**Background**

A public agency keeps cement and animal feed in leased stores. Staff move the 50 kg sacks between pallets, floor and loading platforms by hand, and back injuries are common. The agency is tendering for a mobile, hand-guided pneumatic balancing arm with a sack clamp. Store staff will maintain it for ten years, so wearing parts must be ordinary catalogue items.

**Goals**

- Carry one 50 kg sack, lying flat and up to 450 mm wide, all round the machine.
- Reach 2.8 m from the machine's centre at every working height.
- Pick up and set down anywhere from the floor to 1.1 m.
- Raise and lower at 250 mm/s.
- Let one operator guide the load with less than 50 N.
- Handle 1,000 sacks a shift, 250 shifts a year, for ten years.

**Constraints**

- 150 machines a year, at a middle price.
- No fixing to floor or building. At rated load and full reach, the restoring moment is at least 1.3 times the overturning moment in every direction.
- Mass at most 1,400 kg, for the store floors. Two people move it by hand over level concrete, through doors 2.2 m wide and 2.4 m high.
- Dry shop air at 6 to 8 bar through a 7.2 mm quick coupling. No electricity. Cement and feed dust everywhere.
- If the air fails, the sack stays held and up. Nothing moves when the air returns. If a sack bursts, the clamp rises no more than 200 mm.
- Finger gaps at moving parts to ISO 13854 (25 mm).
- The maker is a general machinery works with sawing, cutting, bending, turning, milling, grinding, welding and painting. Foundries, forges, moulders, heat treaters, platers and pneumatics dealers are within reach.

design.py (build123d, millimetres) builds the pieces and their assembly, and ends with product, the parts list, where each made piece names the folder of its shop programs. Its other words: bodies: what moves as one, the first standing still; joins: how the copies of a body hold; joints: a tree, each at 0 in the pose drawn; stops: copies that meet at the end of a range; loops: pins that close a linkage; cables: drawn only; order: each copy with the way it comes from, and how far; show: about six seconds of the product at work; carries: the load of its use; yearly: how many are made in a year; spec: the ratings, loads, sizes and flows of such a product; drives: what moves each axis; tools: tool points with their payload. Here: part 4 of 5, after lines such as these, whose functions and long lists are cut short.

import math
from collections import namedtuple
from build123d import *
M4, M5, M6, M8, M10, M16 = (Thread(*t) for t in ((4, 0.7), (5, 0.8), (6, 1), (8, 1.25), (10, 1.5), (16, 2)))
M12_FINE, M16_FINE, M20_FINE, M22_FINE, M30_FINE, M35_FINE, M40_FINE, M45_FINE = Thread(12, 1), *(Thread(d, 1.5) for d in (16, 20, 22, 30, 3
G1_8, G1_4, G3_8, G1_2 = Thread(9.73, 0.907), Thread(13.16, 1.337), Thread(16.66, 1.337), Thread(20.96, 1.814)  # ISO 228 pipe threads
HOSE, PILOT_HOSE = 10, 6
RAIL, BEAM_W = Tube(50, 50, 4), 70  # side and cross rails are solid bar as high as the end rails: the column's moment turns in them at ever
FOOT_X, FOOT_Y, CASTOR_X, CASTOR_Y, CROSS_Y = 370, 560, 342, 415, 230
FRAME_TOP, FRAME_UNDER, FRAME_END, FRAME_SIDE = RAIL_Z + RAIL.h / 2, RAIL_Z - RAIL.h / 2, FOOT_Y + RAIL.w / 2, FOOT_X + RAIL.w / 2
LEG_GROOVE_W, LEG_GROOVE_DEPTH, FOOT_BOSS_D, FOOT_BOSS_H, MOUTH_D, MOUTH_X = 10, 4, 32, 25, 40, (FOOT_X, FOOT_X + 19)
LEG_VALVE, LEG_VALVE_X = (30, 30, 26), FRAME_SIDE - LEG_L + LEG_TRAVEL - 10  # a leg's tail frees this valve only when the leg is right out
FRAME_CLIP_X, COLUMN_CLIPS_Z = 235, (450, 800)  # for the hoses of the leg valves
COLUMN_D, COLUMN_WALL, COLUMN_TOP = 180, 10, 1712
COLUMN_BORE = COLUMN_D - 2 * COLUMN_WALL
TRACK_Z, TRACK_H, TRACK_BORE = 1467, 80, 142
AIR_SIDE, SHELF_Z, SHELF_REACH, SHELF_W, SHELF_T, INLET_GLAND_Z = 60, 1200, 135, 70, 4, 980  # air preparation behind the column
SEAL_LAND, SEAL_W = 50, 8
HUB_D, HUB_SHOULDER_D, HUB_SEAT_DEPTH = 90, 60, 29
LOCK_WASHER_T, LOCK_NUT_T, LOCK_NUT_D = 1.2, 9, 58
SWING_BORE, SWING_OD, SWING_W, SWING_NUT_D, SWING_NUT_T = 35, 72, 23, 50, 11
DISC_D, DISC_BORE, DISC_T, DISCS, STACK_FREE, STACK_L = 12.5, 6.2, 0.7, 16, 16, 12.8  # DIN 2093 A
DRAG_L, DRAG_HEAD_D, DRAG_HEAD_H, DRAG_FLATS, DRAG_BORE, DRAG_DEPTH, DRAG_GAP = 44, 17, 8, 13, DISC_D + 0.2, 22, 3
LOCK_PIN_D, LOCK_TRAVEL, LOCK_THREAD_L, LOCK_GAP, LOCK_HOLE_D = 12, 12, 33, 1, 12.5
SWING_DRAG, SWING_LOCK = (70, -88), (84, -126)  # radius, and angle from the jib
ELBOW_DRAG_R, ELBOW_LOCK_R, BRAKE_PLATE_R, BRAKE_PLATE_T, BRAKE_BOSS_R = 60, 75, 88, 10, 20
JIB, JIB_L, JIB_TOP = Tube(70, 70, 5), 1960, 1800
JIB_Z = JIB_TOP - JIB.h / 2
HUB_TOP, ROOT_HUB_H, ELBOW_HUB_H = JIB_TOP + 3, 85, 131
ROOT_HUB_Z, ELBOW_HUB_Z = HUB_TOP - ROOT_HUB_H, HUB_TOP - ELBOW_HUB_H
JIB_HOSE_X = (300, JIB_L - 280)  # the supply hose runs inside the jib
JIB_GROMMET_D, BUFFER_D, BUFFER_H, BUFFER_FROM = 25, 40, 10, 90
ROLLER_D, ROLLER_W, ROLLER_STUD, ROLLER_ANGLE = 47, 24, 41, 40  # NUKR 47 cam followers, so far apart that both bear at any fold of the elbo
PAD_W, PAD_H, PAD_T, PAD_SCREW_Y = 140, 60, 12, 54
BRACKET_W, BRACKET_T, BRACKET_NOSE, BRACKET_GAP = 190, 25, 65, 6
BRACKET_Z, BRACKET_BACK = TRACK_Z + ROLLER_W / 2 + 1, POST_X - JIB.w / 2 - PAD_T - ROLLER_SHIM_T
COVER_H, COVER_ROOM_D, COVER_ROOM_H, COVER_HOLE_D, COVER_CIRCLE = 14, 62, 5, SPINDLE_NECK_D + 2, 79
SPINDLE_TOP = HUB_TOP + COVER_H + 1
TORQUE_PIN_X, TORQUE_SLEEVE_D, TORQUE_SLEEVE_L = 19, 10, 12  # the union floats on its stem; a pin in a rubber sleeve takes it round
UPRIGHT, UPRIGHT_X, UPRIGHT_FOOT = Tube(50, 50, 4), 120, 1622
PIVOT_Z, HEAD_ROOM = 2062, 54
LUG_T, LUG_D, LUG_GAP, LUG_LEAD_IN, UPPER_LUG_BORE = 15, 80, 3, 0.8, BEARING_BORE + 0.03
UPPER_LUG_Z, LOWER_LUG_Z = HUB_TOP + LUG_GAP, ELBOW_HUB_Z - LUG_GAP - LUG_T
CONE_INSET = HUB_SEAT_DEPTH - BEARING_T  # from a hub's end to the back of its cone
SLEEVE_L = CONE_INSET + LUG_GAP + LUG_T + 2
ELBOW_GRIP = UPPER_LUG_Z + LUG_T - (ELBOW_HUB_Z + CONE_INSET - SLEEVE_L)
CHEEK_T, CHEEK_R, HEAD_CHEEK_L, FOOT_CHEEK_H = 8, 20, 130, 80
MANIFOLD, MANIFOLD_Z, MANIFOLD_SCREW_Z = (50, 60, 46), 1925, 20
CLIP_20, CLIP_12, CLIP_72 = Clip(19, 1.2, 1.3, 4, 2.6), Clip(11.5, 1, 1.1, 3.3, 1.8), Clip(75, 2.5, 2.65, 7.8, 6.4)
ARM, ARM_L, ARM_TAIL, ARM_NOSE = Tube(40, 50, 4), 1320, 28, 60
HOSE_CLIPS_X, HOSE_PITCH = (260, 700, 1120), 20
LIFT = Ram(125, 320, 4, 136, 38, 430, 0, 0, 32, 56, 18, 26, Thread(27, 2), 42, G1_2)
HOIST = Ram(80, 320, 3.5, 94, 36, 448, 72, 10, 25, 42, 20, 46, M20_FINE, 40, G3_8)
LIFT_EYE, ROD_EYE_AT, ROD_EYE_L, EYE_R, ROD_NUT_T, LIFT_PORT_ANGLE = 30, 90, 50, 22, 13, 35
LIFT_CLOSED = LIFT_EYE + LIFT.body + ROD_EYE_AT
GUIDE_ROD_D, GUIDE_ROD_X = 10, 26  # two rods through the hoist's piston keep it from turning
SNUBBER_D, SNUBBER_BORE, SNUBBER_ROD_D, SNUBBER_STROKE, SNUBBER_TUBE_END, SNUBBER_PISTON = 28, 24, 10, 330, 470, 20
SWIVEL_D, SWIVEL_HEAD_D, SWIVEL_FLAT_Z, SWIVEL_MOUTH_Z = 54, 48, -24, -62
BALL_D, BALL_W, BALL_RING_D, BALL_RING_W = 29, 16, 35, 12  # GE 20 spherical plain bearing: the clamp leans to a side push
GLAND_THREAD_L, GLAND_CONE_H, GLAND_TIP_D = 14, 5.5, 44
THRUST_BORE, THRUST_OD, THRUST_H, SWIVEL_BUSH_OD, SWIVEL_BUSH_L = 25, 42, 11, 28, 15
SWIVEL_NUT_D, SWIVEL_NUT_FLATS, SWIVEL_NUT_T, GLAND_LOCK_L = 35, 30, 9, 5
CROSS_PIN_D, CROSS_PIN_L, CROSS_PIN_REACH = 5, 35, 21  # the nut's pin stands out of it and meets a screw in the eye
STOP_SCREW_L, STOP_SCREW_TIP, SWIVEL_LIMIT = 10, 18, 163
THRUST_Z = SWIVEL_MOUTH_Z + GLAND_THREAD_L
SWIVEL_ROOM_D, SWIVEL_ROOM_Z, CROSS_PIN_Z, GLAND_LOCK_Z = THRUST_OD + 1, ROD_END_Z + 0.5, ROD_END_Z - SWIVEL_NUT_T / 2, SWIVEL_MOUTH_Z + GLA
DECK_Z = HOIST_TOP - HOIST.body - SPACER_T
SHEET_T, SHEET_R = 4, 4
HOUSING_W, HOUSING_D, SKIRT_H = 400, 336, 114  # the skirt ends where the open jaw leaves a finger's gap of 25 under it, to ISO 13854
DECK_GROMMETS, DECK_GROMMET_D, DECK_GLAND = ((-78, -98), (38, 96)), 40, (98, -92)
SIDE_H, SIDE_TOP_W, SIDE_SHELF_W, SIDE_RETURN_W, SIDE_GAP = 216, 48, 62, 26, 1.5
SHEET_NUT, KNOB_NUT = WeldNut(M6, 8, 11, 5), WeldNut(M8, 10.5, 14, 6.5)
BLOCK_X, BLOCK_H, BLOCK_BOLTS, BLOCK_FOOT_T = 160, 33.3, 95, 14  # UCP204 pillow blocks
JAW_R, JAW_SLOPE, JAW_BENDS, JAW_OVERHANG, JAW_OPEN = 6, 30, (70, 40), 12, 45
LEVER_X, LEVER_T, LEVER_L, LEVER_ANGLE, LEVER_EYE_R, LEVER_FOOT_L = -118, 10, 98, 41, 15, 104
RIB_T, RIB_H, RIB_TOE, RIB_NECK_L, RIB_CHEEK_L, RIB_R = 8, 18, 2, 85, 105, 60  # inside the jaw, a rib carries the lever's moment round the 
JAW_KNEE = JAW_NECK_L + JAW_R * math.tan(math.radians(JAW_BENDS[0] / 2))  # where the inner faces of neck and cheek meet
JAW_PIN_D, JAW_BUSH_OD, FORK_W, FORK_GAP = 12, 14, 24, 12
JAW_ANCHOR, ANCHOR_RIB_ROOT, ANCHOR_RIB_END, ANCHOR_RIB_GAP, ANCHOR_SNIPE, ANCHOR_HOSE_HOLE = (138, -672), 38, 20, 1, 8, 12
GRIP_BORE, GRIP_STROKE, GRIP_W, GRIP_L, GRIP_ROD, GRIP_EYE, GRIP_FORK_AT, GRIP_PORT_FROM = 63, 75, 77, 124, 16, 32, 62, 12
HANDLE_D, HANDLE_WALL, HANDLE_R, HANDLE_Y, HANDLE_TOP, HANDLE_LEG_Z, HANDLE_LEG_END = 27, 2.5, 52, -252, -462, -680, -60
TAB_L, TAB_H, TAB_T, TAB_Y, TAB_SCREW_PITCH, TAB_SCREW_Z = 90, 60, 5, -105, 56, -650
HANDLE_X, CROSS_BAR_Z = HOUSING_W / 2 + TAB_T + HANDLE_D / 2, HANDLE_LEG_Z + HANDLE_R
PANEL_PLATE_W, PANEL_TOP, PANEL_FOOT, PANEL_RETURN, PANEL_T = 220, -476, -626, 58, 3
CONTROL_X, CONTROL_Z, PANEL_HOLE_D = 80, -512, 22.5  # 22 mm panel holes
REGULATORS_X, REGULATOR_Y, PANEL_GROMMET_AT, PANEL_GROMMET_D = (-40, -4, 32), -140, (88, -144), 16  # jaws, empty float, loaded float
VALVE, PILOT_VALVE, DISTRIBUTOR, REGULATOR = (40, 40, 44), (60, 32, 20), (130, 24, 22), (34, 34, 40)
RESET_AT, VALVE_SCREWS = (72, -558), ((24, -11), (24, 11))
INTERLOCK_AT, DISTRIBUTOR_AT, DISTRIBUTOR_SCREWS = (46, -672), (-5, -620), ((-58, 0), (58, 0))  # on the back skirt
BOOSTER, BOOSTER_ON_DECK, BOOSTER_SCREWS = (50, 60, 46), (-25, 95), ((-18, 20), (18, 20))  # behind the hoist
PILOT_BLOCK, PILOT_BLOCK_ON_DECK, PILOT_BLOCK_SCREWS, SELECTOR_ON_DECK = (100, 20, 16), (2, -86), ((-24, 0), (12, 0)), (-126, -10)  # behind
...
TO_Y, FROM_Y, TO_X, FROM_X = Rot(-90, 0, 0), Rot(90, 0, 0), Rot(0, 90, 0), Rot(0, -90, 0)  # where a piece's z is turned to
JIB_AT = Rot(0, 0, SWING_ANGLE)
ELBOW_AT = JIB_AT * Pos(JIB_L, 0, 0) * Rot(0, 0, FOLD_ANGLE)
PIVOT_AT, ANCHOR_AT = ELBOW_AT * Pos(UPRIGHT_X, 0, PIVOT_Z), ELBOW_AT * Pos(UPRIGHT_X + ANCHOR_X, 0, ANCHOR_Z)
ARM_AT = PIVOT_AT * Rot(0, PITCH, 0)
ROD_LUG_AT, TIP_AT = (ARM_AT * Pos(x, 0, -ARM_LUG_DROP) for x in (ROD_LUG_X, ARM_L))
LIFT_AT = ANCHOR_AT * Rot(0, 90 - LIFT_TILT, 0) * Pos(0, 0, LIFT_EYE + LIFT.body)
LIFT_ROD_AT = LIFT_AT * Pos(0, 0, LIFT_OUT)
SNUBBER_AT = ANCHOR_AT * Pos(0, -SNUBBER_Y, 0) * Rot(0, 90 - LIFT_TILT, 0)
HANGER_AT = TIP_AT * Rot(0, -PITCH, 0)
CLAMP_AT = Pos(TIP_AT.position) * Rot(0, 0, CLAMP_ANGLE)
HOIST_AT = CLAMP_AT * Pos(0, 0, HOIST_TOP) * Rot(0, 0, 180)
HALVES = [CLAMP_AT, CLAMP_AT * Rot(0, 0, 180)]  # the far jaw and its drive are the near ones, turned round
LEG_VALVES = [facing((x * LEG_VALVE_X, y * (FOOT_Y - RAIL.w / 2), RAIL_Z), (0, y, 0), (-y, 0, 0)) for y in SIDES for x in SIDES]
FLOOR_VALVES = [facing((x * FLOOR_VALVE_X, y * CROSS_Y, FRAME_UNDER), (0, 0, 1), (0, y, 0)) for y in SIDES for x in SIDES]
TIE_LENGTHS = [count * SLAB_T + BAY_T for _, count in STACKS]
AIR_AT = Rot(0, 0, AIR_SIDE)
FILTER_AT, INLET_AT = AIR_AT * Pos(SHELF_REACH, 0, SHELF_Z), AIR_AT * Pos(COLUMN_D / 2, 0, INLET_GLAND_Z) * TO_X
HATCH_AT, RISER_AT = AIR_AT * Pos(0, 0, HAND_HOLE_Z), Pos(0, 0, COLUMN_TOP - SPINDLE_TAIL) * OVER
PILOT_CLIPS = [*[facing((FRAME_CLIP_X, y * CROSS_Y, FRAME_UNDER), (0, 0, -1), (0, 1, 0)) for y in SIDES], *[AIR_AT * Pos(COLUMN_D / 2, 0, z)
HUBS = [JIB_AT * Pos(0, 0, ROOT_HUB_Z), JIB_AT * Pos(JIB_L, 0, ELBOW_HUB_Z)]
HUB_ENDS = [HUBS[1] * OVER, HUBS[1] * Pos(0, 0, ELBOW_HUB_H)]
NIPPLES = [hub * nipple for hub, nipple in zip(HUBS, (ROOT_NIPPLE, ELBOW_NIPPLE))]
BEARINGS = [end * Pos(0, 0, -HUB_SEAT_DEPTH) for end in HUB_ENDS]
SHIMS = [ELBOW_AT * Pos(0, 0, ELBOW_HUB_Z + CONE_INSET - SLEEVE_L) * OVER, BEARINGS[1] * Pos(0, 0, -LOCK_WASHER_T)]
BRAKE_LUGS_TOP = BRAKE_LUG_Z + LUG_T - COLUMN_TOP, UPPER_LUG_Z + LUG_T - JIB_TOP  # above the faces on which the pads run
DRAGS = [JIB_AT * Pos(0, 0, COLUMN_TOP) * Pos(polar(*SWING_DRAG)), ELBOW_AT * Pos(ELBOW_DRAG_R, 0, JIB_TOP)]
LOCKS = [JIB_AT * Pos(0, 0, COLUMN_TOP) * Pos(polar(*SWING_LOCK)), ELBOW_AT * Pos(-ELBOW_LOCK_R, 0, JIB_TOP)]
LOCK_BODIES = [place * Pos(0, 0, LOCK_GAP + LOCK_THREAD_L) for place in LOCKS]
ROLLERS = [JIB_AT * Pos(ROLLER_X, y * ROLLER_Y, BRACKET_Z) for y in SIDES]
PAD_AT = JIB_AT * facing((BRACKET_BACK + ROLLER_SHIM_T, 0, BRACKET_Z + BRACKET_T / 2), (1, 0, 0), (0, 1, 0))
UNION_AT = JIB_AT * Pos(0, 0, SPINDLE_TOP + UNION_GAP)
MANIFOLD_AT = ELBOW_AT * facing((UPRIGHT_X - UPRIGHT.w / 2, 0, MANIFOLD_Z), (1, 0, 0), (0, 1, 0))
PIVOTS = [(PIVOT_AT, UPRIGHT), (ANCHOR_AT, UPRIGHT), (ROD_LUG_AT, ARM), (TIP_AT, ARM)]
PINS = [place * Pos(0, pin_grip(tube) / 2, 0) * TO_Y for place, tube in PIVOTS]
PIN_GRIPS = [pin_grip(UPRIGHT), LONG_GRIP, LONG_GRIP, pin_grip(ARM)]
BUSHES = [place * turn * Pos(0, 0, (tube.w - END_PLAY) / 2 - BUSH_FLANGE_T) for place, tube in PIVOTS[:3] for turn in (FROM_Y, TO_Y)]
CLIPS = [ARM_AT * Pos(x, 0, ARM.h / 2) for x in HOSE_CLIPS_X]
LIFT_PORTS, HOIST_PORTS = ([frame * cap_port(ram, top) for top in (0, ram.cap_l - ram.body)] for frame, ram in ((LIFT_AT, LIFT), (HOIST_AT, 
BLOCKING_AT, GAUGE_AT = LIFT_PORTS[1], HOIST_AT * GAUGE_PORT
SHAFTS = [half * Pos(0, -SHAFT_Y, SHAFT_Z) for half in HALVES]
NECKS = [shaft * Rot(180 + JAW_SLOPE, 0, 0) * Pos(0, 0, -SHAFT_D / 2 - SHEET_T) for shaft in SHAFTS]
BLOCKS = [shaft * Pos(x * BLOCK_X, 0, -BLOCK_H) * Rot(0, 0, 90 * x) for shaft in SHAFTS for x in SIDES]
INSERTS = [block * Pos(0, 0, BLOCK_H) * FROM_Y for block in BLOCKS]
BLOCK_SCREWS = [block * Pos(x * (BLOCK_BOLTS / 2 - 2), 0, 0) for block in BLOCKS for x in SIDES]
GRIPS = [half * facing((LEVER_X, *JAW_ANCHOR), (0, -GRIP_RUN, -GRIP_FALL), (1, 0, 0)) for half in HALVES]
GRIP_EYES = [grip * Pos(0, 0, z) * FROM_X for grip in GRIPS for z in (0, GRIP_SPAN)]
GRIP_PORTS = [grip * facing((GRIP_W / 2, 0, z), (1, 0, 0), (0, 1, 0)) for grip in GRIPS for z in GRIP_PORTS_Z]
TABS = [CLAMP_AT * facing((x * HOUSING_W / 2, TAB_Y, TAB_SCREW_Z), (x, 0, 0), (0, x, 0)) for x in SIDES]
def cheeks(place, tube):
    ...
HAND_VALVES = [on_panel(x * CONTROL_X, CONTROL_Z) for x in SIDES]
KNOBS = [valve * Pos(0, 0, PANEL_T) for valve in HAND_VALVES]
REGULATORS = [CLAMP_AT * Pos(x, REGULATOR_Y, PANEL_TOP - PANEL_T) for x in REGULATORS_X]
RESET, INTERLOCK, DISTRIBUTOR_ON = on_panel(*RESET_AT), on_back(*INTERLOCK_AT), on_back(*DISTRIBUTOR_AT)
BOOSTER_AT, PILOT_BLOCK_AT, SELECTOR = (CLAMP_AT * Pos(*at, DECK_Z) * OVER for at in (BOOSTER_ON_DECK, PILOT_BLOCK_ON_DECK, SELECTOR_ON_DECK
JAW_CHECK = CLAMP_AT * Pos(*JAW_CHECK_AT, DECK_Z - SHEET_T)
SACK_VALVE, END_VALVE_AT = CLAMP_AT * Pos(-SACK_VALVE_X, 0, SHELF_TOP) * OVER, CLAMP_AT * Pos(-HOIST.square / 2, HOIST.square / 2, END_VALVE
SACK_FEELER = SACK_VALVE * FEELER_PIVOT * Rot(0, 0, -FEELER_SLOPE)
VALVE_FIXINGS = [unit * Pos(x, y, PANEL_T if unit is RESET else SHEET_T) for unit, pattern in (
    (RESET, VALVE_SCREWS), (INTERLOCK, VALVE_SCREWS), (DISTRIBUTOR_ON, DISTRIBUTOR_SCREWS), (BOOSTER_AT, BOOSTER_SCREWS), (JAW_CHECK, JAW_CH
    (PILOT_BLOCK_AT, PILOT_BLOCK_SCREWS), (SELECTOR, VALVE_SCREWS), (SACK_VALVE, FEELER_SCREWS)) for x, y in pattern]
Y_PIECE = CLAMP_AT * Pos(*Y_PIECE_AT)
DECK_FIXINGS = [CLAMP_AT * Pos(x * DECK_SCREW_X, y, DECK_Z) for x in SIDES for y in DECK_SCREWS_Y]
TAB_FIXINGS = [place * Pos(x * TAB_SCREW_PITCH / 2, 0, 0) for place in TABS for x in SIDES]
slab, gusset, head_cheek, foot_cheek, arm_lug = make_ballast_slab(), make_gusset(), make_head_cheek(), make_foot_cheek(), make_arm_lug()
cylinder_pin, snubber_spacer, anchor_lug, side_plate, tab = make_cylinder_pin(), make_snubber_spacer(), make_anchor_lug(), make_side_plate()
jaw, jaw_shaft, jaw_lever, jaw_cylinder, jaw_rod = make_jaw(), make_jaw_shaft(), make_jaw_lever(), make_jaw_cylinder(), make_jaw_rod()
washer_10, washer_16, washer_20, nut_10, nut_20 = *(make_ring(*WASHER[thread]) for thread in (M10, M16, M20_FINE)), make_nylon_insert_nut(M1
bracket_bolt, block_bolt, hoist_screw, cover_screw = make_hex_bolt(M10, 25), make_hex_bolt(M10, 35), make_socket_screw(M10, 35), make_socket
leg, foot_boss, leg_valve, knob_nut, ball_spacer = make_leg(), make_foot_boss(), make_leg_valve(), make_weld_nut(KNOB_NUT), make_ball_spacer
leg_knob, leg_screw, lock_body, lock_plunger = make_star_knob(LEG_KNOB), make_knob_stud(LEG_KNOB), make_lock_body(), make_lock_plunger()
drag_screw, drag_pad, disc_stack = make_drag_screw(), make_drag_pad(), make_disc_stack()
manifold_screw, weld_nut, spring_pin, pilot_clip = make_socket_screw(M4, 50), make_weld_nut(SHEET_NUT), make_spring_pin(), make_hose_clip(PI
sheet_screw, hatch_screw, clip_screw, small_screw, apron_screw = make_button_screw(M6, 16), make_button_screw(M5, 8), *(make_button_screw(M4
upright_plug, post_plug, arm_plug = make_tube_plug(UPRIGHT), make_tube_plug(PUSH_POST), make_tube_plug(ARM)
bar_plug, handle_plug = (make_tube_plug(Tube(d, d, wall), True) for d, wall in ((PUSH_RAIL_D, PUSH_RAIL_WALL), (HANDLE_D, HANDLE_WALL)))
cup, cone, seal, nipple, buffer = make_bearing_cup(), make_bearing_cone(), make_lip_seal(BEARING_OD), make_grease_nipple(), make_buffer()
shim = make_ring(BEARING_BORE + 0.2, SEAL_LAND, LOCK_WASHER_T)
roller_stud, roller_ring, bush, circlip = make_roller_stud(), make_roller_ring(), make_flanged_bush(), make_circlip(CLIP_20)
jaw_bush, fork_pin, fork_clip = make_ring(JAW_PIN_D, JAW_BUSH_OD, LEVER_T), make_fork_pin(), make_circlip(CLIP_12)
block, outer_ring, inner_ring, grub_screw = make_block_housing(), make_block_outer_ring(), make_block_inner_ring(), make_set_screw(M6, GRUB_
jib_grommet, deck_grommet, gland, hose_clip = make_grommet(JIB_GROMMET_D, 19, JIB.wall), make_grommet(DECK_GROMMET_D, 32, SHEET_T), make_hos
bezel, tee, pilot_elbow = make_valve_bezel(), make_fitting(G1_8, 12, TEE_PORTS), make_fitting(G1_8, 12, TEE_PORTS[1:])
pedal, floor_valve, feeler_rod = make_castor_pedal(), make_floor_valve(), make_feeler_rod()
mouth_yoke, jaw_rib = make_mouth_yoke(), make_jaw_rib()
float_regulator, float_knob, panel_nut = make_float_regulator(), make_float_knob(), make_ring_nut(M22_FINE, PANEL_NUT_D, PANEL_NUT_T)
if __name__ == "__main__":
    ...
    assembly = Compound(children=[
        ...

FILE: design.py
        JIB_AT * Pos(0, 0, BRACKET_Z) * make_roller_bracket(),  # Roller bracket-1
        *[PAD_AT * Pos(x * PAD_SCREW_Y, 0, PAD_T) * bracket_bolt for x in SIDES],  # Bracket bolt
        *[place * roller_stud for place in ROLLERS],  # Roller stud
        *[place * Pos(0, 0, TRACK_Z - BRACKET_Z) * roller_ring for place in ROLLERS],  # Roller ring
        *[place * Pos(0, 0, BRACKET_T) * washer_20 for place in ROLLERS],  # Roller washer
        *[place * Pos(0, 0, BRACKET_T + WASHER[M20_FINE][2]) * nut_20 for place in ROLLERS],  # Roller nut
        JIB_AT * Pos(0, 0, JIB_Z) * make_swing_outer_ring(),  # Swing outer ring-1
        Pos(0, 0, JIB_Z) * make_swing_inner_ring(),  # Swing inner ring-1
        JIB_AT * Pos(0, 0, JIB_Z - SWING_W / 2 - CLIP_72.t) * make_bore_circlip(CLIP_72),  # Circlip 72-1
        HUBS[0] * make_lip_seal(SWING_OD),  # Swing seal-1
        Pos(0, 0, JIB_Z + SWING_W / 2) * make_ring_nut(M35_FINE, SWING_NUT_D, SWING_NUT_T),  # Swing nut-1
        *[place * cup for place in BEARINGS],  # Bearing cup
        *[place * cone for place in BEARINGS],  # Bearing cone
        *[end * Pos(0, 0, -SEAL_W) * seal for end in HUB_ENDS],  # Lip seal
        ELBOW_AT * Pos(0, 0, ELBOW_HUB_Z + HUB_SEAT_DEPTH) * make_elbow_cone_spacer(),  # Elbow cone spacer-1
        *[place * shim for place in SHIMS],  # Shim ring
        SHIMS[0] * Pos(0, 0, LOCK_WASHER_T) * make_ring_nut(M40_FINE, LOCK_NUT_D, LOCK_NUT_T),  # Bearing nut-1
        *[place * drag_pad for place in DRAGS],  # Drag pad
        *[place * Pos(0, 0, DRAG_GAP + DRAG_DEPTH) * OVER * disc_stack for place in DRAGS],  # Drag spring
        *[place * Pos(0, 0, DRAG_GAP) * drag_screw for place in DRAGS],  # Drag screw
        *[place * lock_body for place in LOCK_BODIES],  # Lock body
        *[place * Pos(0, 0, LOCK_TRAVEL) * lock_plunger for place in LOCK_BODIES],  # Lock plunger
        *[place * Pos(0, 0, top) * nut_20 for places in (DRAGS, LOCKS) for place, top in zip(places, BRAKE_LUGS_TOP)],  # Lock nut
        *[place * nipple for place in NIPPLES],  # Grease nipple
        JIB_AT * Pos(0, 0, HUB_TOP) * make_hub_cover(),  # Hub cover-1
        *[JIB_AT * Pos(0, 0, HUB_TOP + COVER_H) * place * cover_screw for place in PolarLocations(COVER_CIRCLE / 2, 3, 180)],  # Cover screw
        UNION_AT * make_union_housing(),  # Union housing-1
        Pos(0, 0, SPINDLE_TOP) * make_union_stem(),  # Union stem-1
        JIB_AT * Pos(TORQUE_PIN_X, 0, HUB_TOP + COVER_ROOM_H) * spring_pin,  # Torque pin-1
        UNION_AT * Pos(TORQUE_PIN_X, 0, 2) * make_ring(CROSS_PIN_D, TORQUE_SLEEVE_D, TORQUE_SLEEVE_L),  # Torque sleeve-1
        *[JIB_AT * Pos(x, -JIB.w / 2, JIB_Z) * FROM_Y * jib_grommet for x in JIB_HOSE_X],  # Jib grommet
        *[JIB_AT * Pos(JIB_L - BUFFER_FROM, 0, JIB_Z) * turn * Pos(0, 0, JIB.w / 2) * buffer for turn in (FROM_Y, TO_Y)],  # Elbow buffer
        ELBOW_AT * Pos(UPRIGHT_X, 0, UPRIGHT_FOOT) * make_upright(),  # Upright-1
        ELBOW_AT * Pos(0, 0, UPPER_LUG_Z) * make_upper_lug(),  # Upper lug-1
        ELBOW_AT * Pos(0, 0, LOWER_LUG_Z) * make_lower_lug(),  # Lower lug-1
        *[place * head_cheek for place in cheeks(PIVOT_AT, UPRIGHT)],  # Head cheek
        *[place * foot_cheek for place in cheeks(ANCHOR_AT, UPRIGHT)],  # Foot cheek
        ELBOW_AT * Pos(0, 0, UPPER_LUG_Z + LUG_T) * make_elbow_pin(),  # Elbow pin-1
        ELBOW_AT * Pos(0, 0, UPPER_LUG_Z) * OVER * make_elbow_spacer(),  # Elbow spacer-1
        ELBOW_AT * Pos(0, 0, ELBOW_HUB_Z + CONE_INSET - SLEEVE_L) * make_elbow_sleeve(),  # Elbow sleeve-1
        MANIFOLD_AT * make_manifold(),  # Manifold-1
        MANIFOLD_AT * RELIEF_PORT * make_relief_valve(),  # Relief valve-1
        *[MANIFOLD_AT * Pos(0, y * MANIFOLD_SCREW_Z, -MANIFOLD[2]) * OVER * manifold_screw for y in SIDES],  # Manifold screw
        PINS[0] * make_upright_pin(),  # Upright pin-1
        *[place * cylinder_pin for place in PINS[1:3]],  # Cylinder pin
        PINS[3] * make_arm_pin(),  # Arm pin-1
        *[place * Pos(0, 0, -grip - CLIP_20.t) * circlip for place, grip in zip(PINS, PIN_GRIPS)],  # Circlip 20
        *[place * bush for place in BUSHES],  # Pivot bush
        ARM_AT * make_arm_tube(),  # Arm tube-1
        ARM_AT * TO_Y * make_arm_boss(),  # Arm boss-1
        *[place * arm_lug for place in cheeks(ROD_LUG_AT, ARM) + cheeks(TIP_AT, ARM)],  # Arm lug
        *[ARM_AT * facing((x, 0, 0), (x, 0, 0), (0, 1, 0)) * arm_plug for x in (-ARM_TAIL, ARM_L + ARM_NOSE)],  # Plug 50x40
        *[place * hose_clip for place in CLIPS],  # Hose clip
        *[place * Pos(0, 0, CLIP_H) * clip_screw for place in CLIPS + PILOT_CLIPS],  # Clip screw
        LIFT_AT * make_lift_barrel(),  # Lift barrel-1
        LIFT_AT * make_lift_cap(),  # Lift cap-1
        LIFT_ROD_AT * make_lift_rod(),  # Lift rod-1
        LIFT_ROD_AT * Pos(0, 0, ROD_EYE_AT) * make_rod_eye(),  # Rod eye-1
        LIFT_ROD_AT * Pos(0, 0, ROD_EYE_AT - ROD_EYE_L) * OVER * make_nut(LIFT.thread),  # Rod nut-1
        LIFT_PORTS[0] * make_silencer(LIFT.port),  # Lift silencer-1
        BLOCKING_AT * make_blocking_valve(),  # Blocking valve-1
        SNUBBER_AT * make_snubber_tube(),  # Snubber tube-1
        SNUBBER_AT * make_snubber_rod(),  # Snubber rod-1
        *[place * FROM_Y * Pos(0, 0, tube.w / 2 + CHEEK_T) * snubber_spacer for place, tube in PIVOTS[1:3]],  # Snubber spacer
        HANGER_AT * make_swivel_eye(),  # Swivel eye-1
        HANGER_AT * TO_Y * make_ball_outer_ring(),  # Ball outer ring-1
        HANGER_AT * TO_Y * make_ball_inner_ring(),  # Ball inner ring-1
        *[HANGER_AT * turn * Pos(0, 0, BALL_W / 2) * ball_spacer for turn in (FROM_Y, TO_Y)],  # Ball spacer
        HANGER_AT * Pos(-STOP_SCREW_TIP - STOP_SCREW_L, 0, CROSS_PIN_Z) * FROM_X * make_set_screw(M6, STOP_SCREW_L),  # Thread-locked stop screw-1
        HANGER_AT * Pos(0, 0, SWIVEL_MOUTH_Z) * make_swivel_gland(),  # Swivel gland-1
        HANGER_AT * Pos(-M45_FINE.d / 2 - GLAND_LOCK_L, 0, GLAND_LOCK_Z) * FROM_X * make_set_screw(M4, GLAND_LOCK_L),  # Gland lock screw-1
        HANGER_AT * Pos(0, 0, SWIVEL_MOUTH_Z - GLAND_CONE_H + 0.5) * make_ring(THRUST_BORE, SWIVEL_BUSH_OD, SWIVEL_BUSH_L),  # Swivel bush-1
        HANGER_AT * Pos(0, 0, THRUST_Z) * make_thrust_washer(THRUST_BORE + 1, THRUST_OD),  # Thrust housing washer-1
        HANGER_AT * Pos(0, 0, THRUST_Z + THRUST_H / 2) * make_thrust_balls(),  # Thrust balls-1
        HANGER_AT * Pos(0, 0, THRUST_Z + THRUST_H) * OVER * make_thrust_washer(THRUST_BORE, THRUST_OD - 0.2),  # Thrust shaft washer-1
        CLAMP_AT * Pos(0, 0, THRUST_Z + THRUST_H) * make_swivel_nut(),  # Swivel nut-1
        CLAMP_AT * Pos(0, -CROSS_PIN_REACH, CROSS_PIN_Z) * TO_Y * Rot(0, 0, 90) * spring_pin,  # Spring pin-1
        HOIST_AT * make_hoist_barrel(),  # Hoist barrel-1
        HOIST_AT * make_hoist_cap(),  # Hoist cap-1
        HOIST_AT * make_hoist_rod(),  # Hoist rod-1
        HOIST_PORTS[0] * make_fitting(HOIST.port, 19, ELBOW_PORTS),  # Hoist elbow-1
        HOIST_PORTS[1] * make_silencer(HOIST.port),  # Hoist silencer-1
        CLAMP_AT * Pos(0, 0, DECK_Z) * make_hoist_spacer(),  # Hoist spacer-1
        *[CLAMP_AT * place * Pos(0, 0, DECK_Z - SHEET_T) * OVER * hoist_screw for place in GridLocations(HOIST.square, HOIST.square, 2, 2)],  # Hoist screw
        CLAMP_AT * Pos(0, 0, DECK_Z) * make_housing(),  # Housing-1
        *[half * facing((LEVER_X - LEVER_T / 2, *JAW_ANCHOR), (1, 0, 0), (0, 1, 0)) * anchor_lug for half in HALVES],  # Anchor lug
        CLAMP_AT * facing((0, -HOUSING_D / 2 - PANEL_T, PANEL_TOP), (0, 1, 0), (-1, 0, 0)) * make_control_plate(),  # Control plate-1
        *[CLAMP_AT * facing((x * HOUSING_W / 2, 0, DECK_Z - SHEET_T - SIDE_H / 2), (-x, 0, 0), (0, -x, 0)) * side_plate for x in SIDES],  # Side plate
        *[place * Pos(0, 0, -sheets * SHEET_T) * OVER * weld_nut for places, sheets in ((DECK_FIXINGS, 2), (TAB_FIXINGS, 1)) for place in places],  # Weld nut
        *[place * sheet_screw for place in DECK_FIXINGS],  # Deck screw
        CLAMP_AT * Pos(0, HANDLE_Y, HANDLE_LEG_Z) * make_loop_handle(),  # Loop handle-1
        CLAMP_AT * Pos(0, HANDLE_Y, CROSS_BAR_Z) * make_cross_bar(),  # Cross bar-1
        *[CLAMP_AT * Pos(x * HANDLE_X, HANDLE_LEG_END, HANDLE_LEG_Z) * TO_Y * handle_plug for x in SIDES],  # Plug 27
        *[place * tab for place in TABS],  # Handle tab
        *[place * Pos(0, 0, TAB_T) * sheet_screw for place in TAB_FIXINGS],  # Handle screw
        *[neck * Pos(0, -JAW_OVERHANG, 0) * jaw for neck in NECKS],  # Jaw
        *[shaft * TO_X * jaw_shaft for shaft in SHAFTS],  # Jaw shaft
        *[neck * facing((LEVER_X - LEVER_T / 2, 0, 0), (1, 0, 0), (0, -1, 0)) * jaw_lever for neck in NECKS],  # Jaw lever

        *[neck * facing((LEVER_X - RIB_T / 2, JAW_KNEE - JAW_OVERHANG, SHEET_T), (1, 0, 0), (0, 1, 0)) * jaw_rib for neck in NECKS],  # Jaw rib
        *[place * block for place in BLOCKS],  # Pillow block
        *[place * outer_ring for place in INSERTS],  # Block outer ring
        *[place * inner_ring for place in INSERTS],  # Block inner ring
        *[place * hole * grub_screw for place in INSERTS for hole in GRUBS],  # Grub screw
        *[place * Pos(0, 0, -SHEET_T) * OVER * block_bolt for place in BLOCK_SCREWS],  # Block bolt
        *[place * Pos(0, 0, BLOCK_FOOT_T) * washer_10 for place in BLOCK_SCREWS],  # Block washer
        *[place * Pos(0, 0, BLOCK_FOOT_T + WASHER[M10][2]) * nut_10 for place in BLOCK_SCREWS],  # Block nut
        *[place * jaw_cylinder for place in GRIPS],  # Jaw cylinder
        *[place * jaw_rod for place in GRIPS],  # Jaw rod
        *[place * Pos(0, 0, -LEVER_T / 2) * jaw_bush for place in GRIP_EYES],  # Jaw bush
        *[place * Pos(0, 0, FORK_W / 2) * fork_pin for place in GRIP_EYES],  # Fork pin
        *[place * Pos(0, 0, FORK_W / 2 - FORK_GRIP - CLIP_12.t) * fork_clip for place in GRIP_EYES],  # Circlip 12
        *[GRIP_PORTS[k] * tee for k in (0, 1, 3)],  # Jaw tee
        *[place * pilot_elbow for place in (GRIP_PORTS[2], GAUGE_AT)],  # Pilot elbow
        HAND_VALVES[0] * make_hand_valve(JAW_VALVE_PORTS),  # Jaw valve-1
        HAND_VALVES[1] * make_hand_valve(LIFT_VALVE_PORTS),  # Lift valve-1
        KNOBS[0] * bezel,  # Jaw lever bezel-1
        KNOBS[1] * bezel,  # Lift knob bezel-1
        KNOBS[0] * make_valve_knob(True),  # Jaw valve lever-1
        KNOBS[1] * make_valve_knob(False),  # Lift knob-1
        REGULATORS[0] * make_regulator(),  # Regulator-1
        *[place * float_regulator for place in REGULATORS[1:]],  # Float regulator
        *[place * float_knob for place in REGULATORS[1:]],  # Float knob
        *[place * Pos(0, 0, PANEL_T) * panel_nut for place in REGULATORS],  # Regulator nut
        RESET * make_pilot_valve(PILOT_VALVE, VALVE_SCREWS, RESET_PORTS),  # Reset valve-1
        PILOT_BLOCK_AT * make_pilot_valve(PILOT_BLOCK, PILOT_BLOCK_SCREWS, PILOT_BLOCK_PORTS),  # Pilot distributor-1
        SELECTOR * make_pilot_valve(PILOT_VALVE, VALVE_SCREWS, SELECTOR_PORTS),  # Selector valve-1
        SACK_VALVE * make_sack_valve(),  # Sack valve-1
        SACK_FEELER * feeler_rod,  # Sack feeler-1
        END_VALVE_AT * make_end_valve(),  # End valve-1
        END_VALVE_AT * END_SCREW_AT * make_set_screw(M4, END_SCREW_L),  # End valve screw-1
        INTERLOCK * make_pilot_valve(PILOT_VALVE, VALVE_SCREWS, INTERLOCK_PORTS),  # Interlock valve-1
        DISTRIBUTOR_ON * make_pilot_valve(DISTRIBUTOR, DISTRIBUTOR_SCREWS, DISTRIBUTOR_PORTS),  # Distributor-1
        BOOSTER_AT * make_pilot_valve(BOOSTER, BOOSTER_SCREWS, BOOSTER_PORTS),  # Booster-1
        JAW_CHECK * make_pilot_valve(JAW_CHECK_VALVE, JAW_CHECK_SCREWS, CHECK_PORTS),  # Jaw check valve-1
        *[place * small_screw for place in VALVE_FIXINGS],  # Thread-locked valve screw
        *[CLAMP_AT * Pos(*at, DECK_Z) * deck_grommet for at in DECK_GROMMETS],  # Deck grommet
        CLAMP_AT * Pos(*PANEL_GROMMET_AT, PANEL_TOP) * make_grommet(PANEL_GROMMET_D, 12, PANEL_T),  # Panel grommet-1
        Y_PIECE * make_y_piece(Y_PORTS),  # Supply Y-1
    ])


# ---------------------------------------------------------------- hoses

def via(body, frame, *places):
    return [(body, (frame * Pos(*at)).position) for at in places]


def leave(body, frame, port, straight):
    """From inside a socket to the first corner, so far beyond its mouth."""
    return via(body, frame, *[Vector(port.at) + Vector(port.way) * k for k in (2 - SOCKET_DEPTH, 0, straight)])


def enter(body, frame, port, straight):
    return leave(body, frame, port, straight)[::-1]


def hose(d, *stretches):
    """A hose along a line of corners, each rounded as widely as its neighbours allow."""
    bodies, corners = zip(*[corner for stretch in stretches for corner in stretch])
    legs = [b - a for a, b in zip(corners, corners[1:])]
    turns = [0, *[math.tan(math.radians(a.get_angle(b)) / 2) for a, b in zip(legs, legs[1:])], 0]
    through = []
    for k, (body, corner) in enumerate(zip(bodies, corners)):
        near = [n for n in (k - 1, k) if 0 <= n < len(legs)]
        if turns[k] < 0.01:
            marks = [(corner, legs[near[0]])]
        else:
            reach = turns[k] * min(20 * d, *[legs[n].length / (turns[n] + turns[n + 1]) for n in near])
            marks = [(corner - legs[k - 1].normalized() * reach, legs[k - 1]), (corner + legs[k].normalized() * reach, legs[k])]
        for at, along in marks:
            if not through or (at - Vector(through[-1][1])).length > 2:
                through.append([body, [round(v, 1) for v in at], [round(v, 3) for v in along.normalized()]])
    return {"d": d, "finish": "#2446c8 plastic", "through": through}


def on_clamp(*places):
    return via("clamp", CLAMP_AT, *places)


def down_through(grommet, x, y, above, below):
    """Straight down through a grommet in the deck, so far off its middle."""
    return on_clamp(*[(DECK_GROMMETS[grommet][0] + x, DECK_GROMMETS[grommet][1] + y, DECK_Z + z) for z in (above, -below)])


def along_arm(side):
    """Over the head of the upright and through the clips on the arm."""
    y, z = side * HOSE_PITCH / 2, ARM.h / 2 + CLIP_H / 2
    return (via("upright", ELBOW_AT, (UPRIGHT_X - 66, y, PIVOT_Z + 48), (UPRIGHT_X - 14, y, PIVOT_Z + 62))
            + via("arm", ARM_AT, (60, y, z + 2), (HOSE_CLIPS_X[0] - 70, y, z), *[(x + end, y, z) for x in HOSE_CLIPS_X for end in (-CLIP_L, CLIP_L)], (ARM_L - 70, y, z + 3)))


def slack_loop(*places):
    return via("arm", CLAMP_AT, *places)


def through_clip(k, side, heading):
    return via("base", PILOT_CLIPS[k], *[(heading * end * CLIP_L, side * HOSE_PITCH / 2, CLIP_H / 2) for end in (-3, -1, 1, 3)])


def down_column(side):
    """From the start valve through both clips on the column, and out over the flange."""
    y = side * HOSE_PITCH / 2
    return (leave("base", FILTER_AT, FILTER_PORTS[1 if side < 0 else 2], 200) + via("base", AIR_AT, (COLUMN_D / 2 + CLIP_H / 2, y, COLUMN_CLIPS_Z[1] + 70), (COLUMN_D / 2 + CLIP_H / 2, y, COLUMN_CLIPS_Z[0] - 140)))


def floor_port(k, port):
    return leave("base", FLOOR_VALVES[k], FLOOR_VALVE_PORTS[port], FLOOR_HOSE_Y - CROSS_Y - FLOOR_VALVE_PORTS[port].at[0])


def leg_port(k, port):
    return leave("base", LEG_VALVES[k], LEG_VALVE_PORTS[port], 24)


JIB_SIDE, FLOOR_HOSE_Y, CLIPPED_Z = -JIB.w / 2, 315, FRAME_UNDER - CLIP_H / 2
RELIEF_BAR, INTERLOCK_BAR = 3.4, 1.15

# Air, shop supply 0.6 to 0.8 MPa at the coupler plug; the machine has no electrics and no receiver.
#   Supply, 10 mm: lock-out valve, filter-regulator, start valve, spindle, rotary union, jib, manifold, arm, Y-piece, and from there the lift valve
#     and the distributor. The start valve's pilot runs through the four leg valves and the four floor valves in turn, so air is let in only with
#     all legs right out and the base jacked off its castors.
#   Arm: the knob's valve fills or vents the lift cylinder through its own throttles (15 degrees a second), and nothing else feeds that line: let go,
#     it is shut and the arm stands. The arm takes 1.1 to 1.5 bar empty and 2.2 to 3.0 with a sack; the relief valve caps it at 3.4, too little to lift a foot.
#   Hoist: it floats over its whole stroke at any height of the arm, and stays where the hand leaves it. Two regulators, set to the empty clamp (0.98 bar)
#     and to clamp and sack (2.10 bar), feed the selector valve, and the booster copies its output onto the hoist's rod side; no pressure is stored.
#     The selector's pilot comes from the jaws' shutting line through the sack valve, so the loaded float needs the lever at shut and a sack in the jaws.
#   Restart: the three regulators, the booster's lock-up and the end valve are fed through the reset valve. It drops out and vents them when the supply
#     fails or is locked out, and only the knob's signal sets it again, so nothing moves when the air comes back. Meanwhile the lift valve's check and
#     the lock-up hold the load; the knob and the lock-up's hand bleed let it down.
#   Lost sack: the snubber locks the arm, and the sack valve puts the hoist on the empty float. If a hose bursts, the excess-flow valve in that cylinder's port shuts.
#   Jaws: regulator (3 bar) and jaw valve. The check valve traps the shutting pressure until the opening line is filled, and that line runs through the
#     interlock valve, which is shut above 1.15 bar in the hoist's own chamber (8 kg in the jaws). The lever at open first selects the empty float; a hanging
#     sack sinks through the booster's throttle, and the jaws open once it is set down. At the hoist's lower end a sack could hang on the cylinder's cap,
#     so there the end valve gives the interlock the supply in place of the chamber, and the jaws stay shut.
HOSES = [
    hose(HOSE, leave("base", FILTER_AT, FILTER_PORTS[0], 80), via("base", AIR_AT, (190, 30, INLET_GLAND_Z + 70), (190, 0, INLET_GLAND_Z), (COLUMN_D / 2 + GLAND_H, 0, INLET_GLAND_Z), (COLUMN_BORE / 2 - 4, 0, INLET_GLAND_Z), (0, 0, INLET_GLAND_Z)),
         enter("base", RISER_AT, STRAIGHT_PORTS[0], 200)),
    hose(PILOT_HOSE, down_column(1), via("base", WORLD, (FRAME_CLIP_X - 10, 110, 250), (FRAME_CLIP_X - 10, 120, CLIPPED_Z)), through_clip(1, -1, 1), via("base", WORLD, (FRAME_CLIP_X - 10, FLOOR_HOSE_Y, CLIPPED_Z)), floor_port(3, 0)[::-1]),
    hose(PILOT_HOSE, floor_port(3, 1), floor_port(2, 0)[::-1]),
    hose(PILOT_HOSE, floor_port(2, 1), via("base", WORLD, (-LEG_VALVE_X, 420, FRAME_UNDER - 20)), leg_port(2, 1)[::-1]),
    hose(PILOT_HOSE, leg_port(2, 0), via("base", WORLD, (-100, 470, FRAME_UNDER - 20), (100, 470, FRAME_UNDER - 20)), leg_port(3, 1)[::-1]),
    hose(PILOT_HOSE, leg_port(3, 0), via("base", WORLD, (FRAME_CLIP_X + 10, 380, FRAME_UNDER - 12)), through_clip(1, 1, -1), through_clip(0, 1, -1), via("base", WORLD, (FRAME_CLIP_X + 10, -380, FRAME_UNDER - 12)), leg_port(1, 1)[::-1]),
    hose(PILOT_HOSE, leg_port(1, 0), via("base", WORLD, (100, -470, FRAME_UNDER - 20), (-100, -470, FRAME_UNDER - 20)), leg_port(0, 1)[::-1]),
    hose(PILOT_HOSE, leg_port(0, 0), via("base", WORLD, (-LEG_VALVE_X, -420, FRAME_UNDER - 20)), floor_port(0, 0)[::-1]),
    hose(PILOT_HOSE, floor_port(0, 1), floor_port(1, 0)[::-1]),
    hose(PILOT_HOSE, floor_port(1, 1), via("base", WORLD, (FRAME_CLIP_X - 10, -FLOOR_HOSE_Y, CLIPPED_Z)), through_clip(0, -1, 1), via("base", WORLD, (FRAME_CLIP_X - 10, 40, CLIPPED_Z), (FRAME_CLIP_X - 10, 60, 250)), down_column(-1)[::-1]),
    hose(HOSE, leave("jib", UNION_AT, UNION_PORT, 42), via("jib", JIB_AT, (50, JIB_SIDE - 45, JIB_Z + 5), (JIB_HOSE_X[0], JIB_SIDE - 45, JIB_Z), (JIB_HOSE_X[0], JIB_SIDE, JIB_Z), (JIB_HOSE_X[0], 10, JIB_Z),
                                                           (JIB_HOSE_X[1], 10, JIB_Z), (JIB_HOSE_X[1], JIB_SIDE, JIB_Z), (JIB_HOSE_X[1], JIB_SIDE - 45, JIB_Z), (JIB_L - 60, JIB_SIDE - 130, JIB_Z))
         + via("upright", ELBOW_AT, (-170, 0, JIB_TOP + 40)), enter("upright", MANIFOLD_AT, MANIFOLD_PORTS[0], 205)),
    hose(HOSE, leave("upright", MANIFOLD_AT, MANIFOLD_PORTS[3], 40), via("upright", ELBOW_AT, (UPRIGHT_X + 96, 76, HUB_TOP - 10)), enter("lift barrel", BLOCKING_AT, BLOCKING_PORT, 36)),
    hose(HOSE, leave("upright", MANIFOLD_AT, MANIFOLD_PORTS[2], 60), along_arm(1),
         slack_loop((-16, -16, 92), (-135, -12, 36), (-205, -12, 110), (-120, -12, 212), (10, -12, 206), (62, -16, 110), (54, -30, -10)), on_clamp((84, -60, -130)), enter("clamp", Y_PIECE, Y_PORTS[0], 110)),
    hose(HOSE, leave("upright", MANIFOLD_AT, MANIFOLD_PORTS[1], 60), along_arm(-1),
         slack_loop((-34, 2, 92), (-135, 4, 46), (-190, 4, 108), (-118, 4, 184), (0, 4, 180), (52, 4, 100), (58, 10, 10)), on_clamp((-6, 80, -100), (14, 70, -440), (60, 56, CONTROL_Z)), enter("clamp", HAND_VALVES[1], LIFT_VALVE_PORTS[1], 50)),
    hose(HOSE, leave("clamp", Y_PIECE, Y_PORTS[1], 28), enter("clamp", HAND_VALVES[1], LIFT_VALVE_PORTS[0], 34)),
    hose(HOSE, leave("clamp", Y_PIECE, Y_PORTS[2], 40), on_clamp(*[(*DECK_GLAND, DECK_Z + z) for z in (80, GLAND_H, -GLAND_SHANK, -44)], (20, 0, DECK_Z - 44)), enter("clamp", DISTRIBUTOR_ON, DISTRIBUTOR_PORTS[0], 70)),
    hose(HOSE, leave("clamp", DISTRIBUTOR_ON, DISTRIBUTOR_PORTS[2], 36), enter("clamp", BOOSTER_AT, BOOSTER_PORTS[0], 34)),
    hose(HOSE, leave("clamp", BOOSTER_AT, BOOSTER_PORTS[2], 36), on_clamp((-88, -66, DECK_Z + 30), (0, -66, DECK_Z + 32)), enter("clamp", HOIST_PORTS[0], ELBOW_PORTS[0], 200)),
    hose(PILOT_HOSE, leave("clamp", HAND_VALVES[1], LIFT_VALVE_PORTS[2], 22), enter("clamp", RESET, RESET_PORTS[2], 46)),
    hose(PILOT_HOSE, leave("clamp", DISTRIBUTOR_ON, DISTRIBUTOR_PORTS[1], 20), down_through(0, -9, -6, 16, 42)[::-1], enter("clamp", RESET, RESET_PORTS[0], 44)),
    hose(PILOT_HOSE, leave("clamp", RESET, RESET_PORTS[1], 56), enter("clamp", PILOT_BLOCK_AT, PILOT_BLOCK_PORTS[0], 1)[1:]),
    *[hose(PILOT_HOSE, leave("clamp", PILOT_BLOCK_AT, port, 29), enter("clamp", regulator, REGULATOR_PORTS[0], 1)[1:]) for port, regulator in zip(PILOT_BLOCK_PORTS[1:], REGULATORS)],
    hose(PILOT_HOSE, leave("clamp", REGULATORS[1], REGULATOR_PORTS[1], 23), enter("clamp", SELECTOR, SELECTOR_PORTS[0], 23)),
    hose(PILOT_HOSE, leave("clamp", REGULATORS[2], REGULATOR_PORTS[1], 24), enter("clamp", SELECTOR, SELECTOR_PORTS[1], 26)),
    hose(PILOT_HOSE, leave("clamp", SELECTOR, SELECTOR_PORTS[3], 20), enter("clamp", BOOSTER_AT, BOOSTER_PORTS[3], 20)),
    hose(PILOT_HOSE, leave("clamp", PILOT_BLOCK_AT, PILOT_BLOCK_PORTS[4], 44), enter("clamp", BOOSTER_AT, BOOSTER_PORTS[1], 57)),
    hose(PILOT_HOSE, leave("clamp", JAW_CHECK, CHECK_PORTS[3], 32), leave("clamp", JAW_CHECK, CHECK_PORTS[3], 83)[2:], enter("clamp", SACK_VALVE, SACK_VALVE_PORTS[0], 20)),
    hose(PILOT_HOSE, leave("clamp", SACK_VALVE, SACK_VALVE_PORTS[1], 20), down_through(0, 4, 5, 32, 73)[::-1], enter("clamp", SELECTOR, SELECTOR_PORTS[2], 21)),
    hose(PILOT_HOSE, leave("clamp", PILOT_BLOCK_AT, PILOT_BLOCK_PORTS[5], 30), on_clamp((77, 44, -487)), enter("clamp", END_VALVE_AT, END_VALVE_PORTS[1], 219)),
    hose(PILOT_HOSE, leave("clamp", GAUGE_AT, TEE_PORTS[1], 20), enter("clamp", END_VALVE_AT, END_VALVE_PORTS[0], 1)[1:]),
    hose(PILOT_HOSE, leave("clamp", END_VALVE_AT, END_VALVE_PORTS[2], 20), down_through(1, -10, -5, 16, 16), enter("clamp", INTERLOCK, INTERLOCK_PORTS[2], 21)),
    hose(PILOT_HOSE, leave("clamp", REGULATORS[0], REGULATOR_PORTS[1], 21), enter("clamp", HAND_VALVES[0], JAW_VALVE_PORTS[1], 21)),
    hose(PILOT_HOSE, leave("clamp", HAND_VALVES[0], JAW_VALVE_PORTS[0], 1)[:2], down_through(0, -10, 0, 65, 34), enter("clamp", JAW_CHECK, CHECK_PORTS[1], 30)),
    hose(PILOT_HOSE, leave("clamp", JAW_CHECK, CHECK_PORTS[0], 22), enter("near cylinder", GRIP_PORTS[0], TEE_PORTS[0], 24)),
    hose(PILOT_HOSE, leave("near cylinder", GRIP_PORTS[1], TEE_PORTS[0], 24), enter("clamp", JAW_CHECK, CHECK_PORTS[2], 33)),
    hose(PILOT_HOSE, leave("near cylinder", GRIP_PORTS[0], TEE_PORTS[1], 30), enter("far cylinder", GRIP_PORTS[2], TEE_PORTS[1], 30)),
    hose(PILOT_HOSE, leave("clamp", HAND_VALVES[0], JAW_VALVE_PORTS[2], 1)[:2], down_through(0, 9, 7, 65, 56), enter("clamp", INTERLOCK, INTERLOCK_PORTS[1], 50)),
    hose(PILOT_HOSE, leave("clamp", INTERLOCK, INTERLOCK_PORTS[0], 36), on_clamp((64, 66, -632)), enter("far cylinder", GRIP_PORTS[3], TEE_PORTS[0], 26)),
    hose(PILOT_HOSE, leave("far cylinder", GRIP_PORTS[3], TEE_PORTS[1], 34), enter("near cylinder", GRIP_PORTS[1], TEE_PORTS[1], 34)),
]


# ---------------------------------------------------------------- product

def n(name, *numbers):
    return [f"{name}-{k}" for k in numbers or (1,)]


def every(name, count):
    return n(name, *range(1, count + 1))


def one(*names):
    return [f"{name}-1" for name in names]


def thread_of(thread, start, end, male=False):
    ends = [[0, 0, at] if isinstance(at, (int, float)) else list(at) for at in (start, end)]
    return {"male": male, "d": thread.d, "pitch": thread.pitch, "from": ends[0], "to": ends[1]}


def stud(thread, length):
    return [thread_of(thread, 0, -length, True)]


def port_thread(ram, top):
    return thread_of(ram.port, *[spot(cap_port(ram, top), 0, 0, z) for z in (0, -PORT_THREAD_L)])


def valve_threads(screws):
    return [thread_of(M4, (x, y, 0), (x, y, -VALVE_THREAD_L)) for x, y in screws]


def made(name, material, finish, **more):
    return {name: {"folder": name.lower().replace(" ", "_"), "material": material, "finish": finish, **more}}


def bought(name, what, material=None, finish=None, grams=None, threads=None, **more):
    known = {"bought": what, "material": material, "finish": finish, "grams": grams, "threads": threads, **more}
    return {name: {key: value for key, value in known.items() if value}}


MILD, S355, C45, CRMO, ALUMINIUM, BEARING_STEEL, PHENOLIC = "mild steel S235", "structural steel S355", "steel C45", "alloy steel 42CrMo4", "aluminium 6061-T6", "bearing steel 100Cr6", "phenolic laminate"
YELLOW, GREY, SLATE, ZINC, BLACK, RUBBER, BARREL, CAP = "#e3a012 paint", "#a9a9a0 paint", "#3a4560 paint", "zinc steel", "black plastic", "black rubber", "#93a3c2 paint", "#1b2233 paint"
BAR, TOP_BAR = 6, 8
LIFT_PUSH, HOIST_PULL, GRIP_PUSH = (math.pi / 40 * BAR * area for area in (LIFT.bore ** 2, HOIST.bore ** 2 - HOIST.rod ** 2 - 2 * GUIDE_ROD_D ** 2, GRIP_BORE ** 2))
LIFT_LEVER = ANCHOR_ARM * ROD_ARM * math.sin(math.radians(LIFT_ANGLE + LIFT_HIGH)) / (LIFT_CLOSED + LIFT.stroke)  # at its shortest
LIFT_UNIT = f"round air cylinder {LIFT.bore} x {LIFT.stroke} with rear eye, {LIFT_PUSH:.0f} N at 6 bar"
HOIST_UNIT = f"low-friction, non-rotating tie-rod air cylinder {HOIST.bore} x {HOIST.stroke} with magnetic piston and a throttled gauge port, {HOIST_PULL:.0f} N pull at 6 bar"
GRIP_UNIT = f"compact air cylinder {GRIP_BORE} x {GRIP_STROKE} with rear and rod clevis, {GRIP_PUSH:.0f} N at 6 bar"
SNUBBER_UNIT = f"hydraulic snubber (lock-up damper) {SNUBBER_D} x {SNUBBER_STROKE} with bushed 20 mm eyes, free to 130 mm/s, locking when pulled faster, 3000 N"
FOOT_UNIT, CASTOR_UNIT = "levelling foot M16 x 120, base 80, 800 kg", "heavy twin-wheel swivel castor with total-lock brake, top plate 135 x 110, two 80 x 35 cast nylon wheels on ball bearings, 1000 kg"
TAPER_UNIT, THRUST_UNIT, ROLLER_UNIT = "taper roller bearing 32008, 40 x 68 x 19", "thrust ball bearing 51105, 25 x 42 x 11", "stud-type track roller NUKR 47"
BLOCK_UNIT, UNION_UNIT = "plummer block unit, 20 mm insert bearing, series 204", "rotary air union G1/4, 10 mm tube, 10 bar"
LEVER_UNIT, KNOB_UNIT = "22 mm valve actuator, lever with two detents", "22 mm valve actuator, knob with three positions, sprung to the middle"
LEG_KNOB_UNIT, LOCK_UNIT = "star knob 40, M8x20 stud, DIN 6336", "index plunger M20x1.5, pin 12, travel 12, with rest position"
BALL_UNIT, SWING_UNIT = "maintenance-free spherical plain bearing GE 20, 20 x 35 x 16", "spherical roller bearing 22207, 35 x 72 x 23"
FLOOR_UNIT, SACK_UNIT = (f"spring-rod lever valve 3/2, normally {state}, 6 mm tube, 10 bar" for state in ("open", "shut"))
FLOAT_UNIT = "relieving precision pressure regulator 0.1 to 2.5 bar with locking knob, 6 mm tube, 10 bar"

PIECES = [
    *[made(name, MILD, YELLOW) for name in ("Push post", "Push rail", "Column flange", "Gusset", "Air shelf",
                                            "Column hatch", "Roller pad", "Anchor lug", "Control plate", "Loop handle", "Cross bar", "Handle tab", "Hoist spacer")],
    *[made(name, S355, YELLOW) for name in ("Side rail", "Cross rail", "Front rail", "Rear rail", "Leg", "Column seat", "Column pipe", "Column neck", "Column cap", "Root hub", "Elbow hub", "Jib tube", "Jib post", "Brace",
                                            "Brace toe", "Brake plate", "Upright", "Lower lug", "Head cheek", "Foot cheek", "Housing", "Jaw", "Jaw shaft", "Jaw lever")],
    *[made(name, S355, GREY) for name in ("Arm tube", "Arm boss", "Arm lug")],
    made("Corner plate", MILD, YELLOW),
    made("Foot boss", S355, YELLOW, threads=[thread_of(M16, 0, FOOT_BOSS_H)]),
    made("Brake lug", S355, YELLOW, threads=[thread_of(M20_FINE, *[spot(Pos(polar(*SWING_DRAG)), 0, 0, z) for z in (0, LUG_T)])]),
    made("Upper lug", S355, YELLOW, threads=[thread_of(M20_FINE, *[(ELBOW_DRAG_R, 0, z) for z in (0, LUG_T)])]),
    *[made(name, MILD, SLATE) for name in ("Ballast seat", "Keel weight")],
    made("Side plate", MILD, GREY),
    made("Ballast slab", "cast iron", SLATE),
    made("Apron", "galvanised steel DX51D", ZINC),
    made("Roller track", CRMO, YELLOW),
    made("Spindle", CRMO, "ground steel", threads=[thread_of(M35_FINE, SPINDLE_THREAD_FROM, SPINDLE_THREAD_TO, True)]),
    made("Roller bracket", S355, ZINC),
    made("Roller shim", "stainless steel 304", "stainless steel"),
    made("Hub cover", ALUMINIUM, "aluminium"),
    made("Elbow pin", CRMO, "blackened steel", threads=[thread_of(M40_FINE, -ELBOW_PIN_L, -ELBOW_GRIP, True)]),
    *[made(name, C45, "ground steel") for name in ("Elbow spacer", "Elbow sleeve")],
    *[made(name, C45, "blackened steel") for name in ("Upright pin", "Arm pin", "Cylinder pin", "Elbow cone spacer", "Ball spacer", "Snubber spacer")],
    made("Swivel eye", C45, ZINC, threads=[thread_of(M45_FINE, SWIVEL_MOUTH_Z, SWIVEL_RELIEF_Z)]),
    made("Swivel gland", C45, ZINC, threads=[thread_of(M45_FINE, GLAND_RELIEF_W, GLAND_THREAD_L, True)]),
    made("Swivel nut", C45, "blackened steel"),
    made("Drag screw", C45, "blackened steel", threads=[thread_of(M20_FINE, 0, DRAG_THREAD_L, True)]),
    made("Drag pad", PHENOLIC, "brown plastic"),
    *[made(name, S355, YELLOW) for name in ("Mouth yoke", "Jaw rib")],

    *[bought(name, size) for name, size in (
        ("Foot nut", "ISO4032 M16"), ("Castor bolt", "ISO4017 M10x20"), ("Floor valve screw", "ISO7380 M4x20"), ("Short tie bolt", f"ISO4017 M16x{TIE_LENGTHS[0]}"), ("Long tie bolt", f"ISO4017 M16x{TIE_LENGTHS[1]}"), ("Washer M16", "ISO7089 M16"),
        ("Apron screw", "ISO7380 M4x6"), ("Hatch screw", "ISO7380 M5x8"), ("Column bolt", "ISO4017 M16x45"), ("Keel bolt", "ISO4017 M16x45"), ("Bracket bolt", "ISO4017 M10x25"), ("Roller washer", "ISO7089 M20"), ("Roller nut", "ISO4035 M20x1.5"),
        ("Lock nut", "ISO4035 M20x1.5"), ("Cover screw", "ISO4762 M4x20"), ("Manifold screw", "ISO4762 M4x50"), ("Clip screw", "ISO7380 M4x20"), ("Gland lock screw", f"ISO4026 M4x{GLAND_LOCK_L}"),
        ("Hoist screw", "ISO4762 M10x35"), ("Deck screw", "ISO7380 M6x16"), ("Handle screw", "ISO7380 M6x16"), ("Block bolt", "ISO4017 M10x35"), ("Block washer", "ISO7089 M10"), ("Block nut", "ISO7040 M10"),
        ("Thread-locked valve screw", "ISO7380 M4x10"), ("Grub screw", f"ISO4026 M6x{GRUB_L}"), ("End valve screw", f"ISO4026 M4x{END_SCREW_L}"), ("Thread-locked stop screw", f"ISO4026 M6x{STOP_SCREW_L}"))],
    bought("Weld nut", "hexagon weld nut DIN 929 M6", "mild steel", GREY, 3, [thread_of(M6, -0.75, SHEET_NUT.t)]),
    bought("Knob nut", "hexagon weld nut DIN 929 M8", "mild steel", YELLOW, 6, [thread_of(M8, -0.75, KNOB_NUT.t)]),
    bought("Leg knob", LEG_KNOB_UNIT, "PA6-GF30", BLACK, 17),
    bought("Leg screw", LEG_KNOB_UNIT, ZINC, ZINC, 14, stud(M8, LEG_KNOB.stud)),
    bought("Lock body", LOCK_UNIT, ZINC, ZINC, 66, stud(M20_FINE, LOCK_THREAD_L)),
    bought("Lock plunger", LOCK_UNIT, "steel pin, blackened, with a pa6 knob", BLACK, 66),
    bought("Drag spring", f"stack of {DISCS} disc springs DIN 2093 A, {DISC_D} x {DISC_BORE} x {DISC_T}, free length {STACK_FREE}, 600 N at {STACK_L}", "spring steel", "blackened steel", 8, flexible=True),
    bought("Leg valve", "ball plunger valve 3/2, normally open, 6 mm tube, 10 bar", "aluminium", CAP, 70, [thread_of(M12_FINE, 0, RAIL.wall - 0.5, True)]),
    bought("Floor valve", FLOOR_UNIT, "aluminium", CAP, 45),
    bought("Floor feeler", FLOOR_UNIT, "spring steel", "bright steel", 20),
    *[bought(f"Plug {name}", f"tube end plug for {size}", "polyethylene", BLACK, grams) for name, size, grams in (
        ("20", "round tube 20 x 2", 2), ("27", "round tube 27 x 2.5", 3), ("30", "tube 30 x 30 x 2", 5), ("50", "tube 50 x 50 x 4", 14), ("70", "tube 70 x 70 x 5", 26), ("50x40", "tube 50 x 40 x 4", 12))],
    bought("Foot stem", FOOT_UNIT, ZINC, ZINC, 250, [thread_of(M16, FOOT_H, FOOT_H + FOOT_STEM, True)]),
    bought("Foot pad", FOOT_UNIT, "PA6", BLACK, 85),
    bought("Castor plate", CASTOR_UNIT, ZINC, ZINC, 830),
    bought("Castor fork", CASTOR_UNIT, ZINC, ZINC, 1000),
    bought("Castor wheel", CASTOR_UNIT, "PA6", "white plastic", 380),
    bought("Castor pedal", CASTOR_UNIT, ZINC, ZINC, 65),
    bought("Filter regulator", "air service unit G1/4: lock-out valve, filter-regulator with gauge, air-piloted start and vent valve, 10 bar", "aluminium", "light grey paint", 700,
           [thread_of(M30_FINE, 0, NECK_H, True), thread_of(G1_4, *[(0, INLET_Y, z - FILTER_H) for z in (0, PORT_THREAD_L)])]),
    bought("Coupler plug", "quick coupling plug 7.2 with male G1/4", "brass", "nickel", 20, stud(G1_4, 9)),
    bought("Filter nut", "panel nut M30 x 1.5", "acetal (POM)", BLACK, 4, [thread_of(M30_FINE, 0, FILTER_NUT_T)]),
    bought("Hose gland", "cable gland M16 x 1.5 for 5 to 10 mm", "PA6", BLACK, 7, stud(M16_FINE, GLAND_SHANK)),
    bought("Riser fitting", "straight push-in connector G1/4 for 10 mm hose, 10 bar", "brass", "nickel", 29, stud(G1_4, 6)),
    bought("Roller stud", ROLLER_UNIT, BEARING_STEEL, "blackened steel", 200, [thread_of(M20_FINE, BRACKET_T - 1, ROLLER_STUD, True)]),
    bought("Roller ring", ROLLER_UNIT, BEARING_STEEL, "blackened steel", 190),
